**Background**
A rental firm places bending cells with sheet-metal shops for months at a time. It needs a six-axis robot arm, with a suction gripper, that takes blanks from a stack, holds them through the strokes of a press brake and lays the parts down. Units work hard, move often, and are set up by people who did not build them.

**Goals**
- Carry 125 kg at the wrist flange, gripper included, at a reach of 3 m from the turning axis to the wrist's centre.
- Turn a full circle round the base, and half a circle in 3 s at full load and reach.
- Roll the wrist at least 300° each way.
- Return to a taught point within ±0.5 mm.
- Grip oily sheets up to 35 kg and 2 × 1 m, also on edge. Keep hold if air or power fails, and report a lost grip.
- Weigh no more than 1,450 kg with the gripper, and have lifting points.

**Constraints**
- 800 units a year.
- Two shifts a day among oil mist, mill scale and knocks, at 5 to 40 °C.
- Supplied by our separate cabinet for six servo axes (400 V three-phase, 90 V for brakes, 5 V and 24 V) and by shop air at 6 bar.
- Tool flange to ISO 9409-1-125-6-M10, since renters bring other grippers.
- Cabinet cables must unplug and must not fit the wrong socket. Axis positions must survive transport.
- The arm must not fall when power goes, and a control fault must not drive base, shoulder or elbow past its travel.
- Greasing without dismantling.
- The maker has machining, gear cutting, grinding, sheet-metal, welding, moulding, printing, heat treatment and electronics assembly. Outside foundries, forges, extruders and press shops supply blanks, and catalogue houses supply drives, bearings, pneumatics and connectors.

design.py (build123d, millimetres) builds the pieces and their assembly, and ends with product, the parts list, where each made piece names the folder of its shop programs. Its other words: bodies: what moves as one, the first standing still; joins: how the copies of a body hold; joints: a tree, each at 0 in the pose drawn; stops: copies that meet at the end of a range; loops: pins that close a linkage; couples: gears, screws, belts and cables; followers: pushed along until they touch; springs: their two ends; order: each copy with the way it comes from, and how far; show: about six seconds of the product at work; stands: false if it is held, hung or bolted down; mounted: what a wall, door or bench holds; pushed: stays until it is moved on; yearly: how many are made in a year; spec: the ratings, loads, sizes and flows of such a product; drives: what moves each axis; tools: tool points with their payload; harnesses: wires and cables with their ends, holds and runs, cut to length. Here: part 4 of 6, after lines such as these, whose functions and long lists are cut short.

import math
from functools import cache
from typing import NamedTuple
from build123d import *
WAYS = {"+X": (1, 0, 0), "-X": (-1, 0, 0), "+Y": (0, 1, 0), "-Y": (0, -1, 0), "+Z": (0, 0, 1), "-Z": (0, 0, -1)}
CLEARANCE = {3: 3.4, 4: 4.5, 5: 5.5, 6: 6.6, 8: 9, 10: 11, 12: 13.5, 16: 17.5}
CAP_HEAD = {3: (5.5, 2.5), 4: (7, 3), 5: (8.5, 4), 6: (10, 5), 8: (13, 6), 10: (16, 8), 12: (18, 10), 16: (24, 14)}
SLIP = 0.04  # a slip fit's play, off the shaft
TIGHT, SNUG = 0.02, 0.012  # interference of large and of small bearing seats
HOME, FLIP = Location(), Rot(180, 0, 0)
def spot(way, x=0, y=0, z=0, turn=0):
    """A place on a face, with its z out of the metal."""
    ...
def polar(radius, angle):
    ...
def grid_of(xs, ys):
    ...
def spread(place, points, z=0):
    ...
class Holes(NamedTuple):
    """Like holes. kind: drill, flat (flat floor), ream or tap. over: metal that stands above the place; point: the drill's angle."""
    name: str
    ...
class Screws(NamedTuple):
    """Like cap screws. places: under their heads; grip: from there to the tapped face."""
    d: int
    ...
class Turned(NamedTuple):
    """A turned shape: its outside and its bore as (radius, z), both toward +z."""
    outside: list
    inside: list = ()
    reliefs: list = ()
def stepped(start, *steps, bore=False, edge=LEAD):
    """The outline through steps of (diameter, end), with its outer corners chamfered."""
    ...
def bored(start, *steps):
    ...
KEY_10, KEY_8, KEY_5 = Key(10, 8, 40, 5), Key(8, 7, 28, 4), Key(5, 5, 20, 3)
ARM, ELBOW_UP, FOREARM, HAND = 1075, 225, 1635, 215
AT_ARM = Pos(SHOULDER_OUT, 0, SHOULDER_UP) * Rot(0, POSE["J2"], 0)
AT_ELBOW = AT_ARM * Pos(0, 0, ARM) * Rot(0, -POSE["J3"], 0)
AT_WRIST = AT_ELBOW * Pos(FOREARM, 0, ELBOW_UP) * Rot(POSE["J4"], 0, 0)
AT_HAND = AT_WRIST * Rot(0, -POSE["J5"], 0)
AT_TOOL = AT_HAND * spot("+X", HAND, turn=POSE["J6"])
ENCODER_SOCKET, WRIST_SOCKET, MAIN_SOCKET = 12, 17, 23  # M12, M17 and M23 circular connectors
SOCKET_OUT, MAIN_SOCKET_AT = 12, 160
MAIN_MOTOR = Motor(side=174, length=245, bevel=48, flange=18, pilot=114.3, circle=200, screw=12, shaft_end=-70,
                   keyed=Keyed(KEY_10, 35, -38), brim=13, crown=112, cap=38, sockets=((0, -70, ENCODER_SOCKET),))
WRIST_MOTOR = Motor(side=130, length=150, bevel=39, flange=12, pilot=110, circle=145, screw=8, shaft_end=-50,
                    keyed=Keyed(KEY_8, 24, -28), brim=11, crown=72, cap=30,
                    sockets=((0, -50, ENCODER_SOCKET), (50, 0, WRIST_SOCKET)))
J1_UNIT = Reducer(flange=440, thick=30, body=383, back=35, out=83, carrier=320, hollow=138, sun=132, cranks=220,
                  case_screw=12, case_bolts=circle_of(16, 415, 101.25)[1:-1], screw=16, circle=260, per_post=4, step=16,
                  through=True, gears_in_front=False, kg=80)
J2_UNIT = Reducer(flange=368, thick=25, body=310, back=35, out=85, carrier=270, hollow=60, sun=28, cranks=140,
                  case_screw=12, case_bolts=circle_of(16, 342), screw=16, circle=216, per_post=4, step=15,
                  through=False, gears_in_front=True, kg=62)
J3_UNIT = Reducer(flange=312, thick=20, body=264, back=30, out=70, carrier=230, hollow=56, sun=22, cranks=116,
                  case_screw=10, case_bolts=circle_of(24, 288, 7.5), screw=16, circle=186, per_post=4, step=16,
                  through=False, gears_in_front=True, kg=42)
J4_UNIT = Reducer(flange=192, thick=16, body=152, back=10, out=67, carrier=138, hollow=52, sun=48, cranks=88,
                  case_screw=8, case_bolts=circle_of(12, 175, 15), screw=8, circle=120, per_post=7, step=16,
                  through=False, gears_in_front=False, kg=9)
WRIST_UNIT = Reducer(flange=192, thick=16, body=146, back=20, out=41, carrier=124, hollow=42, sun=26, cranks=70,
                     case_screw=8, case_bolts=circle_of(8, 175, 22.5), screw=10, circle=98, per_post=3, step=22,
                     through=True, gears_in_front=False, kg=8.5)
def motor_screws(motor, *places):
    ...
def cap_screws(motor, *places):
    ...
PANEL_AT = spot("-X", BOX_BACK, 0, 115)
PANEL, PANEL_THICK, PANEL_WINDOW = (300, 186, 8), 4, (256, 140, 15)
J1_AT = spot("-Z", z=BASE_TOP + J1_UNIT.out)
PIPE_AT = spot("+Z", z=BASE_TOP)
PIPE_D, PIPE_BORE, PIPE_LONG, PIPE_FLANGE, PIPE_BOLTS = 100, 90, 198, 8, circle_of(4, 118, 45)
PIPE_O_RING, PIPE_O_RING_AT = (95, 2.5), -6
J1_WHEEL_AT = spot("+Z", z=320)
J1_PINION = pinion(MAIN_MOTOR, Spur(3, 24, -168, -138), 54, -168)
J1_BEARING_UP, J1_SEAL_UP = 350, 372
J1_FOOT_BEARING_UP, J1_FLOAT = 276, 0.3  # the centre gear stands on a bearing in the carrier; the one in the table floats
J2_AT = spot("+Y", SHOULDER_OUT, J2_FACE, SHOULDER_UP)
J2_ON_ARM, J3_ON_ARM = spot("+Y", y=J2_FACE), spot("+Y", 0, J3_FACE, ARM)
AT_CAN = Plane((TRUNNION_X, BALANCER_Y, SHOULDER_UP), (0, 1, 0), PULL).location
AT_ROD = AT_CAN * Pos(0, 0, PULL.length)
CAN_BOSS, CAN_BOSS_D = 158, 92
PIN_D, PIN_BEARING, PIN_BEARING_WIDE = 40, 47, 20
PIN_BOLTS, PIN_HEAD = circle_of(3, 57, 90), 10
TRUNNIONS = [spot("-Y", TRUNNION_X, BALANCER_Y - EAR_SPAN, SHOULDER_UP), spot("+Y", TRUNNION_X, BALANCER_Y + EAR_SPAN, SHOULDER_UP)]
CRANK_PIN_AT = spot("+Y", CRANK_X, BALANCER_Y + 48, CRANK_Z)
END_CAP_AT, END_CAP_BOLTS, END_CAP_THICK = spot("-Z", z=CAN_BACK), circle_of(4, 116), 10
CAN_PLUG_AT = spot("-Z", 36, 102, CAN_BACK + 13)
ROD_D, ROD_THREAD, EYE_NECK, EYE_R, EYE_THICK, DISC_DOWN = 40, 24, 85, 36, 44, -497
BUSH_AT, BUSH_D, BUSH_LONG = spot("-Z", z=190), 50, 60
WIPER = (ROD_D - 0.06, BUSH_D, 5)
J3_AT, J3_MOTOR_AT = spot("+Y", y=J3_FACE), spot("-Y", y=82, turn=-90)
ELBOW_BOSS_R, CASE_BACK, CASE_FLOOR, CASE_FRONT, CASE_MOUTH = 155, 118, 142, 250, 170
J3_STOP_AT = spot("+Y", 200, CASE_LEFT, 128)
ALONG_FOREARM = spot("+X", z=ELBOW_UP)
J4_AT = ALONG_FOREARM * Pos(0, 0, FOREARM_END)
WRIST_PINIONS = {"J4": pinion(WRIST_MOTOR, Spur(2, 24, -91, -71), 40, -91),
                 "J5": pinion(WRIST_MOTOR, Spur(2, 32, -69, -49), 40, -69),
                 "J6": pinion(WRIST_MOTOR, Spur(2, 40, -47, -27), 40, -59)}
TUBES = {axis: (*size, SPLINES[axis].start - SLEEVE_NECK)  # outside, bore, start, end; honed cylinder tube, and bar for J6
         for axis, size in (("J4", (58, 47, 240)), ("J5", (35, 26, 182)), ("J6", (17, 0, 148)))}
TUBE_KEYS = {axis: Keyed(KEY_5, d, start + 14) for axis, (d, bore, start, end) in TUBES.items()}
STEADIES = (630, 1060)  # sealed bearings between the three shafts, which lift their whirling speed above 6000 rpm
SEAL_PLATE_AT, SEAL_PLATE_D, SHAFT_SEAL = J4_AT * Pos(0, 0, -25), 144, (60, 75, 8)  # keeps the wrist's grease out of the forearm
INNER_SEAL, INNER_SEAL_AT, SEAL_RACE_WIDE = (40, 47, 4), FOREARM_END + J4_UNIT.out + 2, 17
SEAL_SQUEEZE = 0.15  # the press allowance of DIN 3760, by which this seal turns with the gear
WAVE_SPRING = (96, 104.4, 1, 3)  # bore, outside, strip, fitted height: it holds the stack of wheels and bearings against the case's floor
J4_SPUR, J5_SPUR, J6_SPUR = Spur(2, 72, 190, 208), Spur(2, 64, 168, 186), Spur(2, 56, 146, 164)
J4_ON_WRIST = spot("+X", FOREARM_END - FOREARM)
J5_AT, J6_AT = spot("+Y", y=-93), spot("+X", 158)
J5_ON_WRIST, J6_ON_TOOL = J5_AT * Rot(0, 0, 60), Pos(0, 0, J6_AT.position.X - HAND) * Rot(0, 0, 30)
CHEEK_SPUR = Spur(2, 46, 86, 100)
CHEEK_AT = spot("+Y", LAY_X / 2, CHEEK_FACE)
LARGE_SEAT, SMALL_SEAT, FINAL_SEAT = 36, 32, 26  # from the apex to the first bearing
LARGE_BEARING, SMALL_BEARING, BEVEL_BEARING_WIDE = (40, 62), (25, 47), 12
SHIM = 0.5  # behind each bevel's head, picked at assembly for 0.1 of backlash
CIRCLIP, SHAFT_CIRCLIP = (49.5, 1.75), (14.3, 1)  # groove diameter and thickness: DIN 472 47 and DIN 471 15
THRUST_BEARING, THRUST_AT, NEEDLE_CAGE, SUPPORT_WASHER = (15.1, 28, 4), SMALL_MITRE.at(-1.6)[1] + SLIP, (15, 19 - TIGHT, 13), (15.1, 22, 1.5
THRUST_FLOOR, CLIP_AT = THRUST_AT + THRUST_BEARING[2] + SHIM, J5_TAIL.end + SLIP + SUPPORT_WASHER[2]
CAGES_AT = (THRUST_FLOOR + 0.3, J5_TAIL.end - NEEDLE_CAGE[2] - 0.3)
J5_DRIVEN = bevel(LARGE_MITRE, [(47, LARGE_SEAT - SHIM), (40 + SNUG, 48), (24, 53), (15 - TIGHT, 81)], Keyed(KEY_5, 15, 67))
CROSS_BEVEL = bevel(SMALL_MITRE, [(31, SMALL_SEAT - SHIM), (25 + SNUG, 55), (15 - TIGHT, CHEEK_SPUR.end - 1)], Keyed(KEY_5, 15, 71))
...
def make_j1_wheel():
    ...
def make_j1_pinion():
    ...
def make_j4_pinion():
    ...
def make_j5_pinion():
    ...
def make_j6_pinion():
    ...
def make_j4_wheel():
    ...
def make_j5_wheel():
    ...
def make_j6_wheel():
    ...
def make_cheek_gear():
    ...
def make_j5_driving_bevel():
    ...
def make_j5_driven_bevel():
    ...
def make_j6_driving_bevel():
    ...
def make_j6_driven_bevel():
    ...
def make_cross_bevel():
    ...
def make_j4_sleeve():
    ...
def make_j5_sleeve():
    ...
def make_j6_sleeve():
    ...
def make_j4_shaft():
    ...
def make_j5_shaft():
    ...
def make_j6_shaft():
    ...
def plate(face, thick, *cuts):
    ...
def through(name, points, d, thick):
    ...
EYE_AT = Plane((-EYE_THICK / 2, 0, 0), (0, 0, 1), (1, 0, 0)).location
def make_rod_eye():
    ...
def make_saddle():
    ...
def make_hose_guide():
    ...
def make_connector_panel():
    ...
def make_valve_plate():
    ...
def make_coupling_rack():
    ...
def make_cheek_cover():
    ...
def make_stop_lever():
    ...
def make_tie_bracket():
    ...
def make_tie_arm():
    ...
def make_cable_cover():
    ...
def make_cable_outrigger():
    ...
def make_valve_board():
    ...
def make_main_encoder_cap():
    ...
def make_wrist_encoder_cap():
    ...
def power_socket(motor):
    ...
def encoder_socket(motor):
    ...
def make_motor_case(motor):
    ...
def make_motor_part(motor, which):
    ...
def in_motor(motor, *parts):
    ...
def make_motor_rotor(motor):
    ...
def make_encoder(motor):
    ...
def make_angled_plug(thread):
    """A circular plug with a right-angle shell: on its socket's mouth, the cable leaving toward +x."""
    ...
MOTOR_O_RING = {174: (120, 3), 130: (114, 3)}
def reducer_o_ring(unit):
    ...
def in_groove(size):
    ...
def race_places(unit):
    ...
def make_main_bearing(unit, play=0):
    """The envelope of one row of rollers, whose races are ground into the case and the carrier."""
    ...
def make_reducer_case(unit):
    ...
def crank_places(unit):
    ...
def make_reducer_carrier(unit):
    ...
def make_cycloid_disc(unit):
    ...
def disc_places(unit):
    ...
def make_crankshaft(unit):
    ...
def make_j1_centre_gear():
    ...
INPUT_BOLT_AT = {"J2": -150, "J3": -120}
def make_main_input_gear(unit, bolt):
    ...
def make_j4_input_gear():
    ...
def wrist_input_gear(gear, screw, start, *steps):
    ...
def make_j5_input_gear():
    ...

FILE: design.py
def make_j6_input_gear():
    return wrist_input_gear(J6_DRIVEN, J6_SUN_SCREW, 39, (WRIST_UNIT.sun, 56), (29, J6_JOURNAL), (25 + SNUG, J6_JOURNAL + 10))


# ---------------------------------------------------------------- Other bought parts

BEARINGS = {"6824": (120, 150, 16), "6915": (75, 105, 16), "6910": (50, 72, 12), "6907": (35, 55, 10),
            "6812": CHEEK_BEARING, "6807": (35, 47, 7), "6803": (17, 26, 5), "6905": (25, 42, 9),
            "6908": (*LARGE_BEARING, BEVEL_BEARING_WIDE), "6005": (*SMALL_BEARING, BEVEL_BEARING_WIDE), "6005RS": (*SMALL_BEARING, BEVEL_BEARING_WIDE)}
SEALED = ("6915", "6910", "6907", "6812", "6807", "6803", "6005RS")  # these close a grease bath or lie outside one; grease passes through the others


def race(number, play=0, inset=0):
    bore, outside, wide = BEARINGS[number]
    r, half = (bore + 0.36 * (outside - bore)) / 2 + play, 0.2 * wide
    return [(r, inset), (r, wide / 2 - half), (r - half, wide / 2, 1.3 * half), (r, wide / 2 + half), (r, wide - inset)]


def make_inner_ring(number):
    bore, outside, wide = BEARINGS[number]
    return turned(Turned(race(number), [(bore / 2, 0), (bore / 2, wide)]))


def make_outer_ring(number):
    """The outer ring with the balls, which lie below its faces."""
    bore, outside, wide = BEARINGS[number]
    r = (bore + 0.7 * (outside - bore)) / 2
    return turned(Turned([(outside / 2, 0), (outside / 2, wide)], [(r, 0), (r, 0.5), *race(number, 0.02, 0.5), (r, wide - 0.5), (r, wide)]))


def circlip(outside, bore, offset, lugs, thick):
    """An open ring, widest opposite its gap, with a lug each side of the gap."""
    with BuildPart() as clip:
        with BuildSketch():
            with Locations((min(offset, 0), 0)):
                Circle(outside / 2)
            with Locations((max(offset, 0), 0)):
                Circle(bore / 2, mode=Mode.SUBTRACT)
            with Locations(polar(lugs, -25), polar(lugs, 25)):
                Circle(thick + 1.1)
                Circle(0.7 * thick, mode=Mode.SUBTRACT)
            with Locations((lugs, 0)):
                Rectangle(14, 0.5 * lugs, mode=Mode.SUBTRACT)
        extrude(amount=thick)
    return clip.part


def make_circlip():
    return circlip(CIRCLIP[0], 42.4, 0.8, 21.2, CIRCLIP[1])


def make_shaft_circlip():
    return circlip(17.9, SHAFT_CIRCLIP[0], -0.4, 9.4, SHAFT_CIRCLIP[1])


def make_wave_spring():
    """Four waves, drawn a little into both seats."""
    bore, outside, strip, high = WAVE_SPRING
    swing = (high - strip) / 2 + 0.15
    rims = [Edge.make_spline([Vector(*polar(d / 2, 15 * k), (high - strip) / 2 + polar(swing, 60 * k)[0]) for k in range(24)], periodic=True,
                             parameters=list(range(25))) for d in (bore, outside)]
    with BuildPart() as spring:
        add(Solid.extrude(Face.make_surface_from_curves(*rims), (0, 0, strip)))
    return spring.part


@cache
def make_cap_screw(d, length):
    """ISO 4762."""
    head, key = CAP_HEAD[d]
    tip = min(0.12 * d, 0.6)
    with BuildPart() as screw:
        revolve(outline(closed([(d / 2 - tip, -length), (d / 2, tip - length), (d / 2, 0), (head / 2, 0), (head / 2, 0.9 * d),
                                (head / 2 - 0.1 * d, d)]), Plane.XZ), Axis.Z)
        with BuildSketch(Plane.XY.offset(d)):
            RegularPolygon(key / 2, 6, major_radius=False)
        extrude(amount=-0.55 * d, mode=Mode.SUBTRACT)
    return screw.part


def make_key(key):
    return plate(shape_of((key.length, key.width, key.width / 2)), key.height)


def make_dowel():
    return turned(Turned(stepped(0, (DOWEL_D, DOWEL_LONG), edge=1)))


def make_diamond_pin():
    """A round shank below z = 0, and a head that is relieved toward +x and -x."""
    half, r = DOWEL_LONG / 2, DOWEL_D / 2
    relief = outline([(DIAMOND_WAIST / 2, 0), (DIAMOND_LAND / 2, -r), (DOWEL_D, -r), (DOWEL_D, r), (DIAMOND_LAND / 2, r)])
    with BuildPart() as pin:
        revolve(half_section(Turned(stepped(-half, (DIAMOND_SHANK + TIGHT, 0), (DIAMOND_D, half), edge=1))), Axis.Z)
        with PolarLocations(0, 2):
            add(Solid.extrude(relief, (0, 0, half)), mode=Mode.SUBTRACT)
    return pin.part


def hexagon_part(shape, across, *spans):
    """A turned fitting with spanner flats."""
    with BuildPart() as part:
        revolve(half_section(shape), Axis.Z)
        for start, end in spans:
            with BuildSketch(Plane.XY.offset(start)):
                RegularPolygon(across / 2, 6, major_radius=False)
                if shape.inside:
                    Circle(max(r for r, z in shape.inside), mode=Mode.SUBTRACT)
            extrude(amount=end - start)
    return part.part


def make_grease_nipple():
    return hexagon_part(Turned([(3, -5), (3, 3), (2.2, 5), (2.2, 7), (3.25, 8.5), (2, 11)]), 8, (0, 3))


def make_grease_plug():
    return hexagon_part(Turned(stepped(-8, (10, 0), (15, 2))), 11, (2, 7))


def socketed(shape, key, deep):
    """A turned part with a hexagon socket in its top."""
    with BuildPart() as part:
        revolve(half_section(shape), Axis.Z)
        with BuildSketch(Plane.XY.offset(shape.outside[-1][1])):
            RegularPolygon(key / 2, 6, major_radius=False)
        extrude(amount=-deep, mode=Mode.SUBTRACT)
    return part.part


def make_socket_plug(d):
    return socketed(Turned(stepped(-9, (d, -1))), d / 2, 4)


def make_lever_bolt():
    d, shoulder, thread, long = LEVER_BOLT
    return socketed(Turned(stepped(-shoulder - long, (thread, -shoulder), (d - SLIP, 0), (36, 16))), 12, 8)


def make_buffer_pad():
    return plate(shape_of(BUFFER_PAD), BUFFER_THICK, BUFFER_SCREWS.passing("screw holes"), BUFFER_SCREWS.sunk("screw heads", BUFFER_THICK))


def clamp_loop(bore, out):
    return spot("+X", 0, out, CLAMP_WALL + bore / 2 + 0.5)


def make_hose_clamp(bore, out):
    with BuildPart() as clamp:
        extrude(outline(oblong(-CLAMP_WIDE / 2, CLAMP_WIDE / 2, -9, out, 1)), CLAMP_WALL)
        add(rod(bore + 2 * CLAMP_WALL, -CLAMP_WIDE / 2, CLAMP_WIDE / 2, clamp_loop(bore, out)))
        add(rod(bore, -CLAMP_WIDE, CLAMP_WIDE, clamp_loop(bore, out)), mode=Mode.SUBTRACT)
        machine(clamp_screw(HOME).passing("screw hole"))
    return clamp.part


def make_guide_eye():
    (bore, outside), (d, long) = GUIDE_EYE, GUIDE_EYE_STUD
    with BuildPart() as eye:
        revolve(half_section(Turned([(d / 2, -long), (d / 2, 0), (bore / 2, 0), (bore / 2, 5), (d / 2, 11)])), Axis.Z)
        with Locations(spot("+X", z=GUIDE_EYE_UP)):
            Torus((outside + bore) / 4, (outside - bore) / 4)
        add(rod(outside, -long, 0) - rod(d, -long, 0), mode=Mode.SUBTRACT)
    return eye.part


FITTING_HIGH, COUPLING_BACK, COUPLING_OUT = 18, -16, 40


def make_push_in_fitting():
    return hexagon_part(Turned(stepped(-6, (10, 0), (13, FITTING_HIGH)), [(3, -6), (3, FITTING_HIGH)]), 14, (0, 6))


def make_bulkhead_coupling(wall):
    back, nose = COUPLING_BACK, wall + COUPLING_OUT
    return hexagon_part(Turned(stepped(back, (14, wall + 12), (17, nose)), [(3, back), (3, nose)]), 19, (wall, wall + 6))


def make_nut(d, across, high):
    with BuildPart() as nut:
        with BuildSketch():
            RegularPolygon(across / 2, 6, major_radius=False)
            Circle(d / 2, mode=Mode.SUBTRACT)
        extrude(amount=high)
    return nut.part


def make_earth_stud():
    return hexagon_part(Turned(stepped(-20, (8, PANEL_THICK + 20))), 13, (PANEL_THICK, PANEL_THICK + 5))


def make_lip_seal(bore, outside, wide, wall=2):
    r0, r1 = bore / 2, outside / 2
    return turned(Turned([(r1, 0), (r1, wide)], [(r1 - wall, 0), (r1 - wall, wide - wall), (r0 + 1.5 * wall, wide - wall), (r0 + wall, wall / 2),
                                                 (r0, wall / 2), (r0, 1.25 * wall), (r0 + wall / 2, wide)]))


def make_seal_race():
    return turned(Turned(stepped(0, (INNER_SEAL[0], SEAL_RACE_WIDE), edge=1), bored(0, (TUBES["J5"][0], SEAL_RACE_WIDE))))


def make_suction_cup():
    r = CUP_D / 2
    return turned(Turned([(5, -10), (5, 0), (13, 0), (13, 6), (r - 10, 10), (r - 7, 17), (r, CUP_HIGH - 1), (r, CUP_HIGH)],
                         [(2.5, -10), (2.5, 16), (r - 12, 16), (r - 2, CUP_HIGH)]))


EJECTOR_PORTS = [spot("+Y", -10, 32, 15), spot("+Y", 10, 32, 15), spot("-Y", -6, -32, 21), spot("+X", 22, -20, 21)]
EJECTOR_INLET, EJECTOR_SOCKET, PORT_OUT, SMALL_SOCKET = spot("+X", 22, 4, 12), spot("+X", 22, 22, 12), 12, 8  # M8 connectors


def with_ports(body, ports, *cuts, sockets=()):
    with BuildPart() as part:
        add([body, *(rod(d, -1, SOCKET_OUT, place) for d, place in sockets)])
        add([rod(13, -1, PORT_OUT, place) for place in ports])
        add([rod(6, 0, PORT_OUT, place) for place in ports], mode=Mode.SUBTRACT)
        machine(*cuts)
    return part.part


def make_union_hub():
    hub = Turned(stepped(-6, (80 - SLIP, 0), (UNION_D, UNION_HIGH)), bored(-6, (60, UNION_HIGH)))
    return with_ports(turned(hub), UNION_OUTLETS, through("screw holes", TOOL_BOLTS, CLEARANCE[10], UNION_HIGH),
                      Holes("diamond pin hole", [Pos(*TOOL_DOWEL) * FLIP], DIAMOND_SHANK, DIAMOND_SEAT, "ream"),
                      Holes("dowel hole", [Pos(*TOOL_DOWEL, UNION_HIGH)], DOWEL_D, DOWEL_LONG / 2, "ream"),
                      sockets=[(SMALL_SOCKET, place) for place in UNION_LEADS])


def make_union_ring():
    """It stands still, on two posts on the flange of the J6 reducer."""
    with BuildPart() as collar:
        revolve(half_section(Turned(stepped(1, (UNION_RING, 19), edge=2), bored(1, (UNION_D + 0.1, 19)))), Axis.Z)
        add([rod(12, -UNION_SCREWS.grip, -8, place) for place in UNION_SCREWS.places])
        add([rod(15, -10, 1, boss) for boss in UNION_BOSSES])
    return with_ports(collar.part, [UNION_INLET], UNION_SCREWS.sunk("screw heads", 7, 10.5), UNION_SCREWS.passing("screw holes"),
                      sockets=[(ENCODER_SOCKET, UNION_SOCKET)])


def make_ejector():
    return with_ports(plate(shape_of(EJECTOR), EJECTOR_HIGH), [*EJECTOR_PORTS, EJECTOR_INLET],
                      through("screw holes", EJECTOR_BOLTS, CLEARANCE[5], EJECTOR_HIGH), sockets=[(SMALL_SOCKET, EJECTOR_SOCKET)])


ISLAND_PORTS = [spot("+X", 46, y, z) for y, z in ((42, 52), (42, 34), (24, 52), (24, 34))]
ISLAND_INLET, ISLAND_SOCKET = spot("-X", -46, 30, 28), spot("-X", -46 - SOCKET_OUT, 0, 50)


def make_valve_island():
    with BuildPart() as island:
        extrude(shape_of(ISLAND), 11)
        extrude(shape_of((92, ISLAND[1], 4)), 62)
        for x in VALVES:
            extrude(Pos(x, 24, 62) * shape_of((20, 54, 2)), 36)
            extrude(Pos(x, -30, 62) * shape_of((12, 40, 2)), 28)  # solenoid
        add(rod(ENCODER_SOCKET, -SOCKET_OUT, 0, ISLAND_SOCKET))
    return with_ports(island.part, [*ISLAND_PORTS, ISLAND_INLET], through("screw holes", ISLAND_BOLTS, CLEARANCE[5], 11))


REGULATOR_PORTS = [spot("-X", -22, 0, 52), spot("+X", 22, 0, 52)]


def make_filter_regulator():
    with BuildPart() as unit:
        extrude(Pos(0, 7) * shape_of((44, 58, 4)), 11)
        extrude(shape_of((44, 44, 4)), 74)
        add(spun(closed([(15, -56, 3), (15, -22), (19, -22), (19, 22), (10, 23), (10, 34), (19, 36), (19, 70, 10)]), spot("+Y", z=52)))
        add(spun(closed(stepped(74, (14, 78), (40, 92), edge=2))))  # gauge
    return with_ports(unit.part, REGULATOR_PORTS, through("screw holes", REGULATOR_BOLTS, CLEARANCE[5], 11))


SWITCH_PORTS, SWITCH_SOCKET = [spot("+X", 17, 0, 52), spot("-X", -17, 0, 52)], spot("-Y", 0, -17 - SOCKET_OUT, 66)


def make_pressure_switch():
    with BuildPart() as unit:
        extrude(shape_of((34, 62, 4)), 11)
        extrude(shape_of((34, 34, 4)), 84)
        add(rod(ENCODER_SOCKET, -SOCKET_OUT, 0, SWITCH_SOCKET))
    return with_ports(unit.part, SWITCH_PORTS, through("screw holes", SWITCH_BOLTS, CLEARANCE[5], 11))


BOX_ROOM = (BOX[0] - 2 * BOX_WALL, BOX[1] - 2 * BOX_WALL, 26)


def make_junction_box():
    with BuildPart() as box:
        extrude(shape_of(BOX), BOX_DEEP)
        extrude(Pos(0, 0, BOX_WALL) * shape_of(BOX_ROOM), BOX_DEEP, mode=Mode.SUBTRACT)
        add([rod(7, -BOARD_UP, 0, place) for place in spread(BOARD_AT, BOARD_BOLTS)])
        machine(through("floor holes", BOX_BOLTS, CLEARANCE[5], BOX_WALL), Holes("gland threads", GLANDS_AT, 16, 6, "flat"),
                Holes("lid threads", spread(HOME, LID_BOLTS, BOX_DEEP), 4, 13, "flat"), Holes("board threads", spread(BOARD_AT, BOARD_BOLTS), 3, 9, "flat"))
    return box.part


def make_junction_box_lid():
    with BuildPart() as lid:
        extrude(shape_of(BOX), LID_DEEP)
        fillet(lid.faces().sort_by(Axis.Z)[-1].edges(), 2)
        extrude(shape_of(BOX_ROOM), LID_DEEP - BOX_WALL, mode=Mode.SUBTRACT)
        add([rod(11, 0, LID_DEEP - 1, place) for place in spread(HOME, LID_BOLTS)])
        machine(through("screw holes", LID_BOLTS, CLEARANCE[4], 10), Holes("screw wells", spread(HOME, LID_BOLTS, 10), 8, 0, "flat", LID_DEEP))
    return lid.part


def make_gland(cable):
    return hexagon_part(Turned([(8, -8), (8, 6), (9.4, 6), (9.4, 19), (7, 23)], [(cable / 2, -8), (cable / 2, 23)]), 19, (0, 3.5))


SOCKET_BACK = -22
# Power: three modules of four 40 A contacts and three of eight 16 A, with earth on the frame. Signals: four modules of twelve 10 A
CONTACTS = [[(4, grid_of((-12, -4, 4, 12), (-37, -22, -7))), (2.5, grid_of((-12, -4, 4, 12), range(4, 42, 7)))],
            [(1.6, grid_of(range(-12, 13, 5), range(-25, 26, 7)))]]


def make_panel_socket(k):
    long = SOCKET_CUTOUTS[k][1]
    with BuildPart() as socket:
        extrude(shape_of((46, long + 30, 5)), 5)
        extrude(shape_of((42, long + 6, 5)), 28)
        extrude(shape_of((34, long - 2, 3)), SOCKET_BACK)
        extrude(Pos(0, 0, 12) * shape_of((35, long - 1, 3)), 16, mode=Mode.SUBTRACT)
        add([rod(d, 11, 22, place) for d, points in CONTACTS[k] for place in spread(HOME, points)])
        machine(through("screw holes", SOCKET_BOLTS[k], CLEARANCE[4], 5))
    return socket.part


CELLS = grid_of((-17.5, 17.5), (-17.5, 17.5))


def make_battery_box():
    with BuildPart() as box:
        extrude(shape_of((100, 84, 6)), 5)
        extrude(shape_of(BATTERY_BOX), -60)
        add([rod(34.4, -56.5, 5, place) for place in spread(HOME, CELLS)], mode=Mode.SUBTRACT)
        add(rod(4, -7, 5), mode=Mode.SUBTRACT)
        machine(through("screw holes", BATTERY_BOLTS, CLEARANCE[4], 5))
    return box.part


def make_battery_lid():
    return plate(shape_of(BATTERY_BOX), 4, through("screw hole", [(0, 0)], CLEARANCE[4], 4))


def make_cell():
    return turned(Turned(stepped(0, (33, 60), (9, 61.5))))


def make_hose_strap(radius):
    """Round the forearm and the hoses, which lie on its +x side."""
    wide, thick = STRAP
    centre = radius + HOSE_BUNDLE / 2
    lean = math.degrees(math.acos((radius - HOSE_BUNDLE / 2) / centre))

    def loop(grown):
        arm = [polar(radius + grown, angle) for angle in (lean, 180, -lean)]
        hoses = [(centre + x, y) for x, y in (polar(HOSE_BUNDLE / 2 + grown, angle) for angle in (-lean, 0, lean))]
        return Wire([Edge.make_three_point_arc(*arm), Edge.make_line(arm[2], hoses[0]), Edge.make_three_point_arc(*hoses), Edge.make_line(hoses[2], arm[0])])
    return plate(Pos(0, 0, -wide / 2) * Face(loop(thick), [loop(0)]), wide)


def make_spine_plug():
    with BuildPart() as plug:
        extrude(shape_of((SPINE, SPINE, 2)), 4)
        extrude(shape_of((SPINE - 2 * SPINE_WALL, SPINE - 2 * SPINE_WALL, 1)), -10)
    return plug.part


# ---------------------------------------------------------------- Where the copies of small parts stand

AT_J1, AT_J2, AT_J3 = J1_AT, AT_ARM * J2_ON_ARM, AT_ARM * J3_ON_ARM

AT_J4, AT_WRIST_CARRIERS = AT_WRIST * J4_ON_WRIST, [AT_WRIST * J5_ON_WRIST, AT_TOOL * J6_ON_TOOL]
AT_WRIST_CASES = [AT_HAND * J5_AT, AT_HAND * J6_AT]
AT_STOP, AT_FOOT_BEARING, AT_EARTH = AT_ELBOW * J3_STOP_AT, Pos(0, 0, J1_FOOT_BEARING_UP), PANEL_AT * Pos(*EARTH_STUD)
# On the earth stud: the nut that fixes it, the one that clamps the lugs, and the one for the works' earth outside
AT_EARTH_NUTS = [AT_EARTH * FLIP, AT_EARTH * Pos(0, 0, EARTH_LUG_AT - 2 * EARTH_LUG_THICK) * FLIP, AT_EARTH * Pos(0, 0, PANEL_THICK + 5)]
AT_BOX, AT_RACK, AT_BATTERY = AT_VALVES * BOX_AT, AT_ELBOW * RACK_AT, PANEL_FACE * Pos(*BATTERY_AT)
AT_BEARINGS = {
    "6824": [Pos(0, 0, J1_BEARING_UP)],
    "6907": [AT_SHAFTS * Pos(0, 0, z) for z in (CASE_FLOOR - 10, J5_SPUR.start)],
    "6910": [AT_SHAFTS * Pos(0, 0, J4_SPUR.start)],
    "6915": [AT_SHAFTS * Pos(0, 0, CASE_FRONT + z) for z in (0, 16)],
    "6812": [AT_SHAFTS * ALONG_FOREARM.inverse() * SEAL_PLATE_AT * Pos(0, 0, -11), AT_HAND * spot("+Y", y=CHEEK_BEARING_AT)],
    **{number: [AT_SHAFTS * Pos(0, 0, z) for z in STEADIES] for number in ("6807", "6803")},
    "6908": [*(AT_DRIVERS * Pos(0, 0, LARGE_SEAT + z) for z in (0, BEVEL_BEARING_WIDE)), AT_J5_DRIVEN * Pos(0, 0, LARGE_SEAT)],
    "6005RS": [AT_CROSS * Pos(0, 0, SMALL_SEAT + z) for z in (0, BEVEL_BEARING_WIDE)],
    "6005": [*(AT_LAY * Pos(0, 0, SMALL_SEAT + z) for z in (0, BEVEL_BEARING_WIDE)), AT_J6_DRIVEN * Pos(0, 0, FINAL_SEAT)],
    "6905": [AT_J5_DRIVEN * Pos(0, 0, J5_JOURNAL), AT_J6_DRIVEN * Pos(0, 0, J6_JOURNAL)]}
AT_CIRCLIPS = [at * Pos(0, 0, BEVEL_BEARING_WIDE + 0.05) for at in (AT_BEARINGS["6005RS"][1], *AT_BEARINGS["6005"][1:])]
AT_KEYS = [*(AT_SHAFTS * keyed.place for keyed in TUBE_KEYS.values()), AT_J5_DRIVEN * J5_DRIVEN.drive.place,
           AT_CROSS * CROSS_BEVEL.drive.place, AT_LAY * CROSS_BEVEL.drive.place, AT_J6_DRIVEN * J6_DRIVEN.drive.place]
AT_NIPPLES = [GREASE_IN["table"], GREASE_IN["turret"], AT_ELBOW * GREASE_IN["elbow"], AT_ELBOW * GREASE_IN["case"], AT_HAND * GREASE_IN["cheek"],
              AT_ELBOW * GREASE_IN["wrist"], *(pin * Pos(0, 0, PIN_HEAD) for pin in (*TRUNNIONS, AT_ARM * CRANK_PIN_AT))]
AT_GREASE_PLUGS = [AT_CAN * CAN_PLUG_AT, AT_ARM * GREASE_OUT["hub"], AT_ARM * GREASE_OUT["head"], AT_ELBOW * GREASE_OUT["forearm"],
                   AT_HAND * J5_COVER_AT * GREASE_OUT["cover"], AT_ELBOW * GREASE_OUT["case"]]
AT_GUIDE_EYES = [AT_ELBOW * at for at in GUIDE_EYES]
AT_CONDUIT_BRACKET = AT_WRIST * NECK_CLAMP
AT_CLAMPS = [*(AT_ELBOW * at for at in FOREARM_CLAMPS), AT_CONDUIT_BRACKET * CONDUIT_SEAT, AT_HAND * CHEEK_CLAMP]
CLAMPS = list(zip(("Hose clamp-1", "Conduit clamp-1", "Conduit clamp-2", "Hose clamp-2"), AT_CLAMPS, (HOSE_CLAMP, CONDUIT_CLAMP, CONDUIT_CLAMP, HOSE_CLAMP)))
AT_DOWELS = [*(place * Pos(0, 0, -DOWEL_LONG / 2) for place in FOOT_DOWELS[::2]), AT_TOOL * Pos(*TOOL_DOWEL, UNION_HIGH - 9)]
# Each diamond pin is pressed in with a relieved side toward its dowel, or toward the spigot of the union's hub
AT_DIAMOND_PINS = [*(Plane(pin.position, dowel.position - pin.position, WAYS["+Z"]).location for dowel, pin in zip(FOOT_DOWELS[::2], FOOT_DOWELS[1::2])),
                   AT_TOOL * Plane(TOOL_DOWEL, TOOL_DOWEL, WAYS["-Z"]).location]
AT_PIN_BEARINGS = [AT_CAN * spot("+X", CAN_BOSS - PIN_BEARING_WIDE), AT_CAN * spot("-X", PIN_BEARING_WIDE - CAN_BOSS),
                   AT_ROD * spot("+X", 1), AT_ROD * spot("-X", -1)]
MOTORS = [(MAIN_MOTOR, at) for at in AT_MAIN_MOTORS] + [(WRIST_MOTOR, at) for at in AT_WRIST_MOTORS]
AT_TIES = [*TABLE_TIES, AT_ARM * ARM_TIE, AT_ELBOW * ELBOW_TIE]
AT_STRAPS = [AT_ELBOW * ALONG_FOREARM * Pos(0, 0, along) * Rot(0, 0, HOSE_SIDE) for along, radius in STRAPS]
AT_UNION = AT_HAND * spot("+X", HAND)
AT_ISLAND_PLUG = AT_VALVES * ISLAND_AT * ISLAND_SOCKET * Rot(0, 0, 180)
POWER_PLUG_TURNS, ENCODER_PLUG_TURNS = (-90, 180, 180, 180, 165, -150), (-90, -90, -90, 150, 135, -150)
AT_POWER_PLUGS = [at * power_socket(motor) * Rot(0, 0, turn) for (motor, at), turn in zip(MOTORS, POWER_PLUG_TURNS)]
AT_ENCODER_PLUGS = [at * encoder_socket(motor) * Rot(0, 0, turn) for (motor, at), turn in zip(MOTORS, ENCODER_PLUG_TURNS)]
MAIN_MOTOR_BODIES = ("turret", "turret", "elbow")

# Each kind of screw: its sets, as the body that they belong to, the place of their coordinates, and the screws
FASTENERS = {
    "Panel screw": [("base", HOME, PANEL_SCREWS)],
    "Socket screw": [("base", PANEL_AT, SOCKET_SCREWS), ("base", AT_BATTERY, Screws(4, 10, 4, [Pos(0, 0, 9)]))],
    "Earth screw": [("base", HOME, EARTH_SCREW)],
    "Pipe screw": [("base", HOME, PIPE_SCREWS)],
    "J1 carrier screw": [("base", HOME, J1_CARRIER_SCREWS)],
    "J1 wheel screw": [("J1 input", J1_WHEEL_AT, J1_WHEEL_SCREWS)],
    "J1 case screw": [("turret", HOME, J1_CASE_SCREWS)],
    "Foot screw": [("turret", HOME, screws) for screws in (FRONT_FOOT_SCREWS, REAR_FOOT_SCREWS, BRACKET_SCREWS)],
    "Buffer screw": [("turret", at, BUFFER_SCREWS) for at in BUFFERS_AT],
    "J2 case screw": [("turret", HOME, J2_CASE_SCREWS)],
    "J2 carrier screw": [("arm", AT_ARM, J2_CARRIER_SCREWS)],
    "J3 carrier screw": [("arm", AT_ARM, J3_CARRIER_SCREWS)],
    "J3 case screw": [("elbow", AT_ELBOW, J3_CASE_SCREWS)],
    "Main motor screw": [(body, at, motor_screws(MAIN_MOTOR, HOME)) for body, at in zip(MAIN_MOTOR_BODIES, AT_MAIN_MOTORS)],
    "Wrist motor screw": [("elbow", at, motor_screws(WRIST_MOTOR, HOME)) for at in AT_WRIST_MOTORS],
    "Encoder cap screw": [(body, at, cap_screws(motor, HOME)) for body, (motor, at) in zip(MAIN_MOTOR_BODIES + ("elbow",) * 3, MOTORS)],
    "J1 draw bolt": [("J1 rotor", J1_ROTOR_AT, draw_bolt(120, J1_PINION.spur.start))],
    "J2 draw bolt": [("J2 rotor", AT_MAIN_ROTORS[1], draw_bolt(100, INPUT_BOLT_AT["J2"]))],
    "J3 draw bolt": [("J3 rotor", AT_MAIN_ROTORS[2], draw_bolt(70, INPUT_BOLT_AT["J3"]))],
    **{f"{axis} draw bolt": [(f"{axis} rotor", at, draw_bolt(length, gear.blank.outside[0][1]))]
       for (axis, gear), at, length in zip(WRIST_PINIONS.items(), AT_WRIST_ROTORS, (60, 35, 25))},
    "Can screw": [("can", AT_CAN, CAN_SCREWS)],
    "End cap screw": [("can", AT_CAN, END_CAP_SCREWS)],
    "Pin screw": [*(("turret", HOME, pin_screws(at)) for at in TRUNNIONS), ("arm", AT_ARM, pin_screws(CRANK_PIN_AT))],
    "Forearm screw": [("elbow", AT_ELBOW, FOREARM_SCREWS)],
    "Wrist case screw": [("elbow", AT_ELBOW, J4_CASE_SCREWS), ("hand", AT_HAND, J6_CASE_SCREWS)],
    "Neck screw": [("wrist", AT_WRIST, NECK_SCREWS)],
    "Wrist carrier screw": [("wrist", AT_WRIST, J5_CARRIER_SCREWS), ("tool", AT_TOOL, J6_CARRIER_SCREWS)],
    "J5 cover screw": [("hand", AT_HAND, J5_CASE_SCREWS)],
    "Cheek screw": [("hand", AT_HAND, CHEEK_SCREWS)],
    "Gear screw": [("cross shaft", AT_CROSS, GEAR_SCREW), ("lay shaft", AT_LAY, GEAR_SCREW)],
    "J5 sun screw": [("J5 input", AT_J5_DRIVEN, J5_SUN_SCREW)],
    "J6 sun screw": [("J6 input", AT_J6_DRIVEN, J6_SUN_SCREW)],
    "Union screw": [("hand", AT_UNION, UNION_SCREWS)],
    "Tool screw": [("tool", AT_TOOL, TOOL_SCREWS)],
    "Spine screw": [("tool", AT_TOOL, SPINE_SCREWS)],
    "Crossbar screw": [("tool", AT_TOOL, BAR_SCREWS)],
    "Backing screw": [("tool", AT_TOOL, BACKING_SCREWS)],
    "Stem screw": [("tool", AT_TOOL, STEM_SCREWS)],
    "Long stem screw": [("tool", AT_TOOL, SPINE_STEM_SCREWS)],
    "Ejector screw": [("tool", AT_TOOL, EJECTOR_SCREWS)],
    "Valve plate screw": [("elbow", AT_ELBOW, VALVE_PLATE_SCREWS)],
    "Box screw": [("elbow", AT_VALVES, BOX_SCREWS)],
    "Valve screw": [("elbow", AT_VALVES, VALVE_SCREWS)],
    "Lid screw": [("elbow", AT_VALVES, LID_SCREWS)],
    "Board screw": [("elbow", AT_VALVES, BOARD_SCREWS)],
    "Saddle screw": [("elbow", AT_ELBOW * SADDLE_AT, SADDLE_SCREWS)],
    "Bracket screw": [("turret", HOME, tie_screws(*TABLE_TIES)), ("arm", AT_ARM, tie_screws(ARM_TIE)), ("elbow", AT_ELBOW, tie_screws(ELBOW_TIE)),
                      ("elbow", AT_ELBOW, OUTRIGGER_SCREWS)],
    "Cover screw": [("arm", AT_ARM, COVER_SCREWS)],
    "Tie arm screw": [("base", PANEL_AT * TIE_ARM_AT, TIE_ARM_SCREWS)],
    "Rack screw": [("elbow", AT_ELBOW * SADDLE_AT, RACK_SCREWS)],
    "Clamp screw": [(body, at, clamp_screw(HOME)) for body, at in zip(("elbow", "elbow", "wrist", "hand"), AT_CLAMPS)],
    "Conduit screw with thread lock": [("wrist", AT_CONDUIT_BRACKET, CONDUIT_BRACKET_SCREW)],
}


def screws_of(name):
    return [at * place * make_cap_screw(screws.d, screws.length) for body, at, screws in FASTENERS[name] for place in screws.places]


def copies(places, piece, within=(HOME,)):
    return [place * inner * piece for place in places for inner in within]


if __name__ == "__main__":
    assembly = Compound(children=[
        HOME * make_base(),  # Base-1
        HOME * make_table(),  # Table-1
        HOME * make_turret(),  # Turret-1
        HOME * make_balancer_bracket(),  # Balancer bracket-1
        AT_ARM * make_lower_arm(),  # Lower arm-1
        AT_ELBOW * make_elbow_housing(),  # Elbow housing-1
        AT_ELBOW * make_forearm(),  # Forearm-1
        AT_WRIST * make_wrist_neck(),  # Wrist neck-1
        AT_HAND * make_wrist_fork(),  # Wrist fork-1
        AT_HAND * J5_COVER_AT * make_j5_cover(),  # J5 cover-1
        AT_HAND * CHEEK_AT * make_cheek_cover(),  # Cheek cover-1
        AT_TOOL * make_tool_flange(),  # Tool flange-1
        PIPE_AT * make_cable_pipe(),  # Cable pipe-1
        PIPE_AT * make_pipe_bush(),  # Pipe bush-1
        PIPE_AT * Pos(0, 0, PIPE_O_RING_AT) * Torus((PIPE_D - 2) / 2, PIPE_O_RING[1] / 2),  # Pipe foot seal-1
        PANEL_AT * make_connector_panel(),  # Connector panel-1
        PANEL_FACE * Pos(*SOCKETS[0]) * make_panel_socket(0),  # Power socket-1
        PANEL_FACE * Pos(*SOCKETS[1]) * make_panel_socket(1),  # Panel socket-1
        AT_BATTERY * make_battery_box(),  # Battery box-1
        AT_BATTERY * Pos(0, 0, 5) * make_battery_lid(),  # Battery lid-1
        *copies(spread(AT_BATTERY, CELLS, -56.5), make_cell()),  # Cell
        PANEL_AT * Pos(*AIR_INLET) * make_bulkhead_coupling(PANEL_THICK),  # Air inlet-1
        PANEL_AT * Pos(*EARTH_STUD) * make_earth_stud(),  # Earth stud-1
        *copies([*AT_EARTH_NUTS, BASE_EARTH_AT * Pos(0, 0, EARTH_LUG_THICK)], ring(8.4, 15, EARTH_WASHER)),  # Earth washer
        *copies(AT_EARTH_NUTS, make_nut(8, 13, 6.8), [Pos(0, 0, EARTH_WASHER)]),  # Earth nut
        *copies([PANEL_AT * Pos(*AIR_INLET), *spread(AT_RACK, COUPLINGS)], make_nut(14, 19, 5), [FLIP]),  # Bulkhead nut
        PANEL_AT * TIE_ARM_AT * make_tie_arm(),  # Tie arm-1
        *copies(AT_TIES, make_tie_bracket()),  # Tie bracket
        AT_ARM * COVER_AT * make_cable_cover(),  # Cable cover-1
        AT_ELBOW * OUTRIGGER_AT * make_cable_outrigger(),  # Cable outrigger-1
        AT_STRAPS[0] * make_hose_strap(STRAPS[0][1]),  # Rear hose strap-1
        AT_STRAPS[1] * make_hose_strap(STRAPS[1][1]),  # Front hose strap-1
        LEVER_AT * Rot(0, 0, -LEVER_SWING) * make_stop_lever(),  # Stop lever-1
        LEVER_BOLT_AT * make_lever_bolt(),  # Lever bolt-1
        *copies(BUFFERS_AT, make_buffer_pad()),  # Buffer pad
        AT_STOP * make_stop_post(),  # Stop post-1
        AT_STOP * ring(STOP_D - 1, BUFFER_D, STOP_HIGH - 8),  # Stop buffer-1

        AT_CAN * make_balancer_can(),  # Balancer can-1
        AT_CAN * make_balancer_cover(),  # Balancer cover-1
        AT_CAN * END_CAP_AT * make_balancer_end_cap(),  # Balancer end cap-1
        AT_CAN * BUSH_AT * make_rod_bush(),  # Rod bush-1
        AT_CAN * BUSH_AT * Pos(0, 0, -BUSH_LONG) * FLIP * make_lip_seal(*WIPER),  # Rod wiper-1
        AT_ROD * make_balancer_rod(),  # Balancer rod-1
        AT_ROD * EYE_AT * make_rod_eye(),  # Rod eye-1
        AT_ROD * Pos(0, 0, DISC_DOWN) * make_spring_disc(),  # Spring disc-1
        AT_ROD * spot("-Z", z=DISC_DOWN - 20) * hexagon_part(Turned(stepped(0, (35, 24)), [(12, 0), (12, 24)]), 36, (0, 18)),  # Rod nut-1
        AT_ROD * Pos(0, 0, DISC_DOWN) * make_outer_spring(),  # Outer spring-1
        AT_ROD * Pos(0, 0, DISC_DOWN) * make_inner_spring(),  # Inner spring-1
        AT_ROD * Pos(0, 0, DISC_DOWN) * make_core_spring(),  # Core spring-1
        *copies(TRUNNIONS, make_trunnion_pin()),  # Trunnion pin
        AT_ARM * CRANK_PIN_AT * make_crank_pin(),  # Crank pin-1
        *copies(AT_PIN_BEARINGS, ring(PIN_D + TIGHT, PIN_BEARING + 2 * TIGHT, PIN_BEARING_WIDE)),  # Needle bearing

        *copies(AT_MAIN_MOTORS, make_motor_case(MAIN_MOTOR)),  # Main motor case
        *copies(AT_MAIN_MOTORS, make_motor_part(MAIN_MOTOR, "stator"), in_motor(MAIN_MOTOR, "stator")),  # Main motor stator
        *copies(AT_MAIN_MOTORS, make_motor_part(MAIN_MOTOR, "brake"), in_motor(MAIN_MOTOR, "brake")),  # Main motor brake
        *copies(AT_MAIN_MOTORS, make_motor_part(MAIN_MOTOR, "front"), in_motor(MAIN_MOTOR, "front", "rear")),  # Main motor bearing
        *copies(AT_MAIN_MOTORS, make_encoder(MAIN_MOTOR), [Pos(0, 0, MAIN_MOTOR.length)]),  # Main motor encoder
        *copies(AT_MAIN_ROTORS, make_motor_rotor(MAIN_MOTOR)),  # Main motor rotor
        *copies(AT_MAIN_MOTORS, make_main_encoder_cap(), [Pos(0, 0, MAIN_MOTOR.length)]),  # Main encoder cap
        *copies(AT_MAIN_MOTORS, in_groove(MOTOR_O_RING[MAIN_MOTOR.side])),  # Main motor seal
        *copies(AT_MAIN_ROTORS, make_key(KEY_10), [MAIN_MOTOR.keyed.place]),  # Main motor key
        *copies(AT_WRIST_MOTORS, make_motor_case(WRIST_MOTOR)),  # Wrist motor case
        *copies(AT_WRIST_MOTORS, make_motor_part(WRIST_MOTOR, "stator"), in_motor(WRIST_MOTOR, "stator")),  # Wrist motor stator
        *copies(AT_WRIST_MOTORS, make_motor_part(WRIST_MOTOR, "brake"), in_motor(WRIST_MOTOR, "brake")),  # Wrist motor brake
        *copies(AT_WRIST_MOTORS, make_motor_part(WRIST_MOTOR, "front"), in_motor(WRIST_MOTOR, "front", "rear")),  # Wrist motor bearing
        *copies(AT_WRIST_MOTORS, make_encoder(WRIST_MOTOR), [Pos(0, 0, WRIST_MOTOR.length)]),  # Wrist motor encoder
        *copies(AT_WRIST_ROTORS, make_motor_rotor(WRIST_MOTOR)),  # Wrist motor rotor
        *copies(AT_WRIST_MOTORS, make_wrist_encoder_cap(), [Pos(0, 0, WRIST_MOTOR.length)]),  # Wrist encoder cap
        *copies(AT_WRIST_MOTORS, in_groove(MOTOR_O_RING[WRIST_MOTOR.side])),  # Wrist motor seal
        *copies(AT_WRIST_ROTORS, make_key(KEY_8), [WRIST_MOTOR.keyed.place]),  # Wrist motor key
        *copies(AT_POWER_PLUGS[:3], make_angled_plug(MAIN_SOCKET)),  # Main power plug
        *copies(AT_POWER_PLUGS[3:], make_angled_plug(WRIST_SOCKET)),  # Wrist power plug
        *copies(AT_ENCODER_PLUGS, make_angled_plug(ENCODER_SOCKET)),  # Encoder plug
        AT_ISLAND_PLUG * make_angled_plug(ENCODER_SOCKET),  # Valve plug-1

        AT_J1 * make_reducer_case(J1_UNIT),  # J1 reducer case-1
        AT_J1 * make_reducer_carrier(J1_UNIT),  # J1 reducer carrier-1
        *copies([AT_J1], make_cycloid_disc(J1_UNIT), disc_places(J1_UNIT)),  # J1 reducer disc
        *copies([AT_J1], make_main_bearing(J1_UNIT), race_places(J1_UNIT)),  # J1 reducer bearing
        *copies([AT_J1], make_crankshaft(J1_UNIT), crank_places(J1_UNIT)),  # J1 reducer crankshaft
        AT_J1 * in_groove(reducer_o_ring(J1_UNIT)),  # J1 reducer seal-1
        J1_WHEEL_AT * make_j1_centre_gear(),  # J1 input gear-1
        AT_FOOT_BEARING * make_inner_ring("6824"),  # J1 input bearing inner-1
        AT_FOOT_BEARING * make_outer_ring("6824"),  # J1 input bearing outer-1

        J2_AT * make_reducer_case(J2_UNIT),  # J2 reducer case-1
        AT_J2 * make_reducer_carrier(J2_UNIT),  # J2 reducer carrier-1
        *copies([AT_J2], make_cycloid_disc(J2_UNIT), disc_places(J2_UNIT)),  # J2 reducer disc
        *copies([AT_J2], make_main_bearing(J2_UNIT), race_places(J2_UNIT)),  # J2 reducer bearing
        *copies([AT_J2], make_crankshaft(J2_UNIT), crank_places(J2_UNIT)),  # J2 reducer crankshaft
        J2_AT * in_groove(reducer_o_ring(J2_UNIT)),  # J2 reducer seal-1
        AT_MAIN_ROTORS[1] * make_main_input_gear(J2_UNIT, INPUT_BOLT_AT["J2"]),  # J2 input gear-1
        AT_ELBOW * J3_AT * make_reducer_case(J3_UNIT),  # J3 reducer case-1
        AT_J3 * make_reducer_carrier(J3_UNIT),  # J3 reducer carrier-1
        *copies([AT_J3], make_cycloid_disc(J3_UNIT), disc_places(J3_UNIT)),  # J3 reducer disc
        *copies([AT_J3], make_main_bearing(J3_UNIT), race_places(J3_UNIT)),  # J3 reducer bearing
        *copies([AT_J3], make_crankshaft(J3_UNIT), crank_places(J3_UNIT)),  # J3 reducer crankshaft
        AT_ELBOW * J3_AT * in_groove(reducer_o_ring(J3_UNIT)),  # J3 reducer seal-1
        AT_MAIN_ROTORS[2] * make_main_input_gear(J3_UNIT, INPUT_BOLT_AT["J3"]),  # J3 input gear-1
        AT_ELBOW * J4_AT * make_reducer_case(J4_UNIT),  # J4 reducer case-1
        AT_J4 * make_reducer_carrier(J4_UNIT),  # J4 reducer carrier-1
        *copies([AT_J4], make_cycloid_disc(J4_UNIT), disc_places(J4_UNIT)),  # J4 reducer disc
        *copies([AT_J4], make_main_bearing(J4_UNIT), race_places(J4_UNIT)),  # J4 reducer bearing
        *copies([AT_J4], make_crankshaft(J4_UNIT), crank_places(J4_UNIT)),  # J4 reducer crankshaft
        AT_ELBOW * J4_AT * in_groove(reducer_o_ring(J4_UNIT)),  # J4 reducer seal-1
        AT_SHAFTS * make_j4_input_gear(),  # J4 input gear-1
        *copies(AT_WRIST_CASES, make_reducer_case(WRIST_UNIT)),  # Wrist reducer case
        *copies(AT_WRIST_CARRIERS, make_reducer_carrier(WRIST_UNIT)),  # Wrist reducer carrier
        *copies(AT_WRIST_CARRIERS, make_cycloid_disc(WRIST_UNIT), disc_places(WRIST_UNIT)),  # Wrist reducer disc
        *copies(AT_WRIST_CARRIERS, make_main_bearing(WRIST_UNIT), race_places(WRIST_UNIT)),  # Wrist reducer bearing
        *copies(AT_WRIST_CARRIERS, make_crankshaft(WRIST_UNIT), crank_places(WRIST_UNIT)),  # Wrist reducer crankshaft
        *copies(AT_WRIST_CASES, in_groove(reducer_o_ring(WRIST_UNIT))),  # Wrist reducer seal
        AT_J5_DRIVEN * make_j5_input_gear(),  # J5 input gear-1
        AT_J6_DRIVEN * make_j6_input_gear(),  # J6 input gear-1

        J1_WHEEL_AT * make_j1_wheel(),  # J1 wheel-1
        J1_ROTOR_AT * make_j1_pinion(),  # J1 pinion-1
        AT_WRIST_ROTORS[0] * make_j4_pinion(),  # J4 pinion-1
        AT_WRIST_ROTORS[1] * make_j5_pinion(),  # J5 pinion-1
        AT_WRIST_ROTORS[2] * make_j6_pinion(),  # J6 pinion-1
        AT_SHAFTS * make_j4_wheel(),  # J4 wheel-1
        AT_SHAFTS * make_j5_wheel(),  # J5 wheel-1
        AT_SHAFTS * make_j6_wheel(),  # J6 wheel-1
        AT_SHAFTS * make_j4_shaft(),  # J4 shaft-1
        AT_SHAFTS * make_j5_shaft(),  # J5 shaft-1
        AT_SHAFTS * make_j6_shaft(),  # J6 shaft-1
        AT_SHAFTS * make_j4_sleeve(),  # J4 sleeve-1
        AT_SHAFTS * make_j5_sleeve(),  # J5 sleeve-1
        AT_SHAFTS * make_j6_sleeve(),  # J6 sleeve-1
        AT_BEARINGS["6915"][1] * Pos(0, 0, BEARINGS["6915"][2]) * make_wave_spring(),  # Wave spring-1
        AT_DRIVERS * make_j5_driving_bevel(),  # J5 driving bevel-1
        AT_J5_DRIVEN * make_j5_driven_bevel(),  # J5 driven bevel-1
        AT_DRIVERS * make_j6_driving_bevel(),  # J6 driving bevel-1
        *copies([AT_CROSS, AT_LAY], make_cross_bevel()),  # Cross bevel
        *copies([AT_CROSS, AT_LAY], make_cheek_gear()),  # Cheek gear
        *copies([AT_CROSS, AT_LAY], ring(5.3, 22, GEAR_WASHER), [Pos(0, 0, CHEEK_SPUR.end)]),  # Gear washer
        AT_J6_DRIVEN * make_j6_driven_bevel(),  # J6 driven bevel-1
        AT_DRIVERS * Pos(0, 0, SPACER_AT) * make_bearing_spacer(),  # Bearing spacer-1
        AT_J5_DRIVEN * Pos(0, 0, THRUST_RING_AT) * make_thrust_ring(),  # Thrust ring-1
        AT_WRIST * spot("+Y") * make_j5_trunnion(),  # J5 trunnion-1
        *copies([AT_DRIVERS * Pos(0, 0, z) for z in CAGES_AT], ring(*NEEDLE_CAGE)),  # Needle cage
        AT_DRIVERS * Pos(0, 0, THRUST_AT) * ring(*THRUST_BEARING),  # Thrust bearing-1
        AT_DRIVERS * Pos(0, 0, THRUST_FLOOR - SHIM) * ring(20, 28, SHIM),  # Thrust shim-1
        AT_DRIVERS * Pos(0, 0, CLIP_AT) * FLIP * ring(*SUPPORT_WASHER),  # Support washer-1
        AT_DRIVERS * Pos(0, 0, CLIP_AT) * make_shaft_circlip(),  # Shaft circlip-1
        *copies(AT_BEARINGS["6908"][::2], ring(40.1, 50, SHIM), [FLIP]),  # Large shim
        *copies([AT_BEARINGS["6005RS"][0], *AT_BEARINGS["6005"][::2]], ring(25.1, 35, SHIM), [FLIP]),  # Small shim
        AT_ELBOW * SEAL_PLATE_AT * make_seal_plate(),  # Seal plate-1
        AT_ELBOW * SEAL_PLATE_AT * Pos(0, 0, 3 + SHAFT_SEAL[2]) * FLIP * make_lip_seal(*SHAFT_SEAL),  # Shaft seal-1
        AT_SHAFTS * Pos(0, 0, INNER_SEAL_AT + INNER_SEAL[2]) * FLIP * make_lip_seal(INNER_SEAL[0], INNER_SEAL[1] + SEAL_SQUEEZE, INNER_SEAL[2], wall=1),  # Inner shaft seal-1
        AT_SHAFTS * Pos(0, 0, INNER_SEAL_AT - 6) * make_seal_race(),  # Seal race-1
        *copies(AT_KEYS, make_key(KEY_5)),  # Shaft key
        *copies(AT_BEARINGS["6824"], make_inner_ring("6824")),  # Bearing 6824 inner
        *copies(AT_BEARINGS["6824"], make_outer_ring("6824")),  # Bearing 6824 outer
        *copies(AT_BEARINGS["6915"], make_inner_ring("6915")),  # Bearing 6915 inner
        *copies(AT_BEARINGS["6915"], make_outer_ring("6915")),  # Bearing 6915 outer
        *copies(AT_BEARINGS["6910"], make_inner_ring("6910")),  # Bearing 6910 inner
        *copies(AT_BEARINGS["6910"], make_outer_ring("6910")),  # Bearing 6910 outer
        *copies(AT_BEARINGS["6907"], make_inner_ring("6907")),  # Bearing 6907 inner
        *copies(AT_BEARINGS["6907"], make_outer_ring("6907")),  # Bearing 6907 outer
        *copies(AT_BEARINGS["6812"], make_inner_ring("6812")),  # Bearing 6812 inner
        *copies(AT_BEARINGS["6812"], make_outer_ring("6812")),  # Bearing 6812 outer
        *copies(AT_BEARINGS["6807"], make_inner_ring("6807")),  # Bearing 6807 inner
        *copies(AT_BEARINGS["6807"], make_outer_ring("6807")),  # Bearing 6807 outer
        *copies(AT_BEARINGS["6803"], make_inner_ring("6803")),  # Bearing 6803 inner
        *copies(AT_BEARINGS["6803"], make_outer_ring("6803")),  # Bearing 6803 outer
        *copies(AT_BEARINGS["6908"], make_inner_ring("6908")),  # Bearing 6908 inner
        *copies(AT_BEARINGS["6908"], make_outer_ring("6908")),  # Bearing 6908 outer
        *copies(AT_BEARINGS["6005"], make_inner_ring("6005")),  # Bearing 6005 inner
        *copies(AT_BEARINGS["6005"], make_outer_ring("6005")),  # Bearing 6005 outer
        *copies(AT_BEARINGS["6005RS"], make_inner_ring("6005RS")),  # Bearing 6005RS inner
        *copies(AT_BEARINGS["6005RS"], make_outer_ring("6005RS")),  # Bearing 6005RS outer
        *copies(AT_BEARINGS["6905"], make_inner_ring("6905")),  # Bearing 6905 inner
        *copies(AT_BEARINGS["6905"], make_outer_ring("6905")),  # Bearing 6905 outer
        *copies(AT_CIRCLIPS, make_circlip()),  # Circlip
        Pos(0, 0, J1_SEAL_UP) * make_lip_seal(PIPE_D, 120, 12),  # Pipe seal-1
        AT_HAND * spot("-Y", y=CHEEK_SEAL_AT + CHEEK_SEAL[2]) * make_lip_seal(*CHEEK_SEAL),  # Cheek seal-1
        *copies(AT_NIPPLES, make_grease_nipple()),  # Grease nipple
        *copies(AT_GREASE_PLUGS, make_grease_plug()),  # Grease plug
        *copies([GREASE_OUT["base"], AT_TOOL * SUN_SCREW_WAY], make_socket_plug(16)),  # Socket plug
        AT_TOOL * GREASE_OUT["flange"] * make_socket_plug(8),  # Flange plug-1
        *copies(AT_DOWELS, make_dowel()),  # Dowel
        *copies(AT_DIAMOND_PINS, make_diamond_pin()),  # Diamond pin

        AT_VALVES * make_valve_plate(),  # Valve plate-1
        AT_VALVES * GUIDE_AT * make_hose_guide(),  # Hose guide-1
        AT_VALVES * ISLAND_AT * make_valve_island(),  # Valve island-1
        AT_VALVES * REGULATOR_AT * make_filter_regulator(),  # Filter regulator-1
        AT_VALVES * SWITCH_AT * make_pressure_switch(),  # Pressure switch-1
        AT_BOX * make_junction_box(),  # Junction box-1
        AT_BOX * Pos(0, 0, BOX_DEEP) * make_junction_box_lid(),  # Junction box lid-1
        AT_BOX * BOARD_AT * make_valve_board(),  # Valve board-1
        *copies([AT_BOX], make_gland(6.3), GLANDS_AT),  # Gland
        AT_ELBOW * SADDLE_AT * make_saddle(),  # Saddle-1
        AT_RACK * make_coupling_rack(),  # Coupling rack-1
        *copies(spread(AT_RACK, COUPLINGS), make_bulkhead_coupling(RACK_THICK)),  # Hose coupling
        *copies(AT_CLAMPS[1:3], make_hose_clamp(*CONDUIT_CLAMP)),  # Conduit clamp
        *copies(AT_CLAMPS[::3], make_hose_clamp(*HOSE_CLAMP)),  # Hose clamp
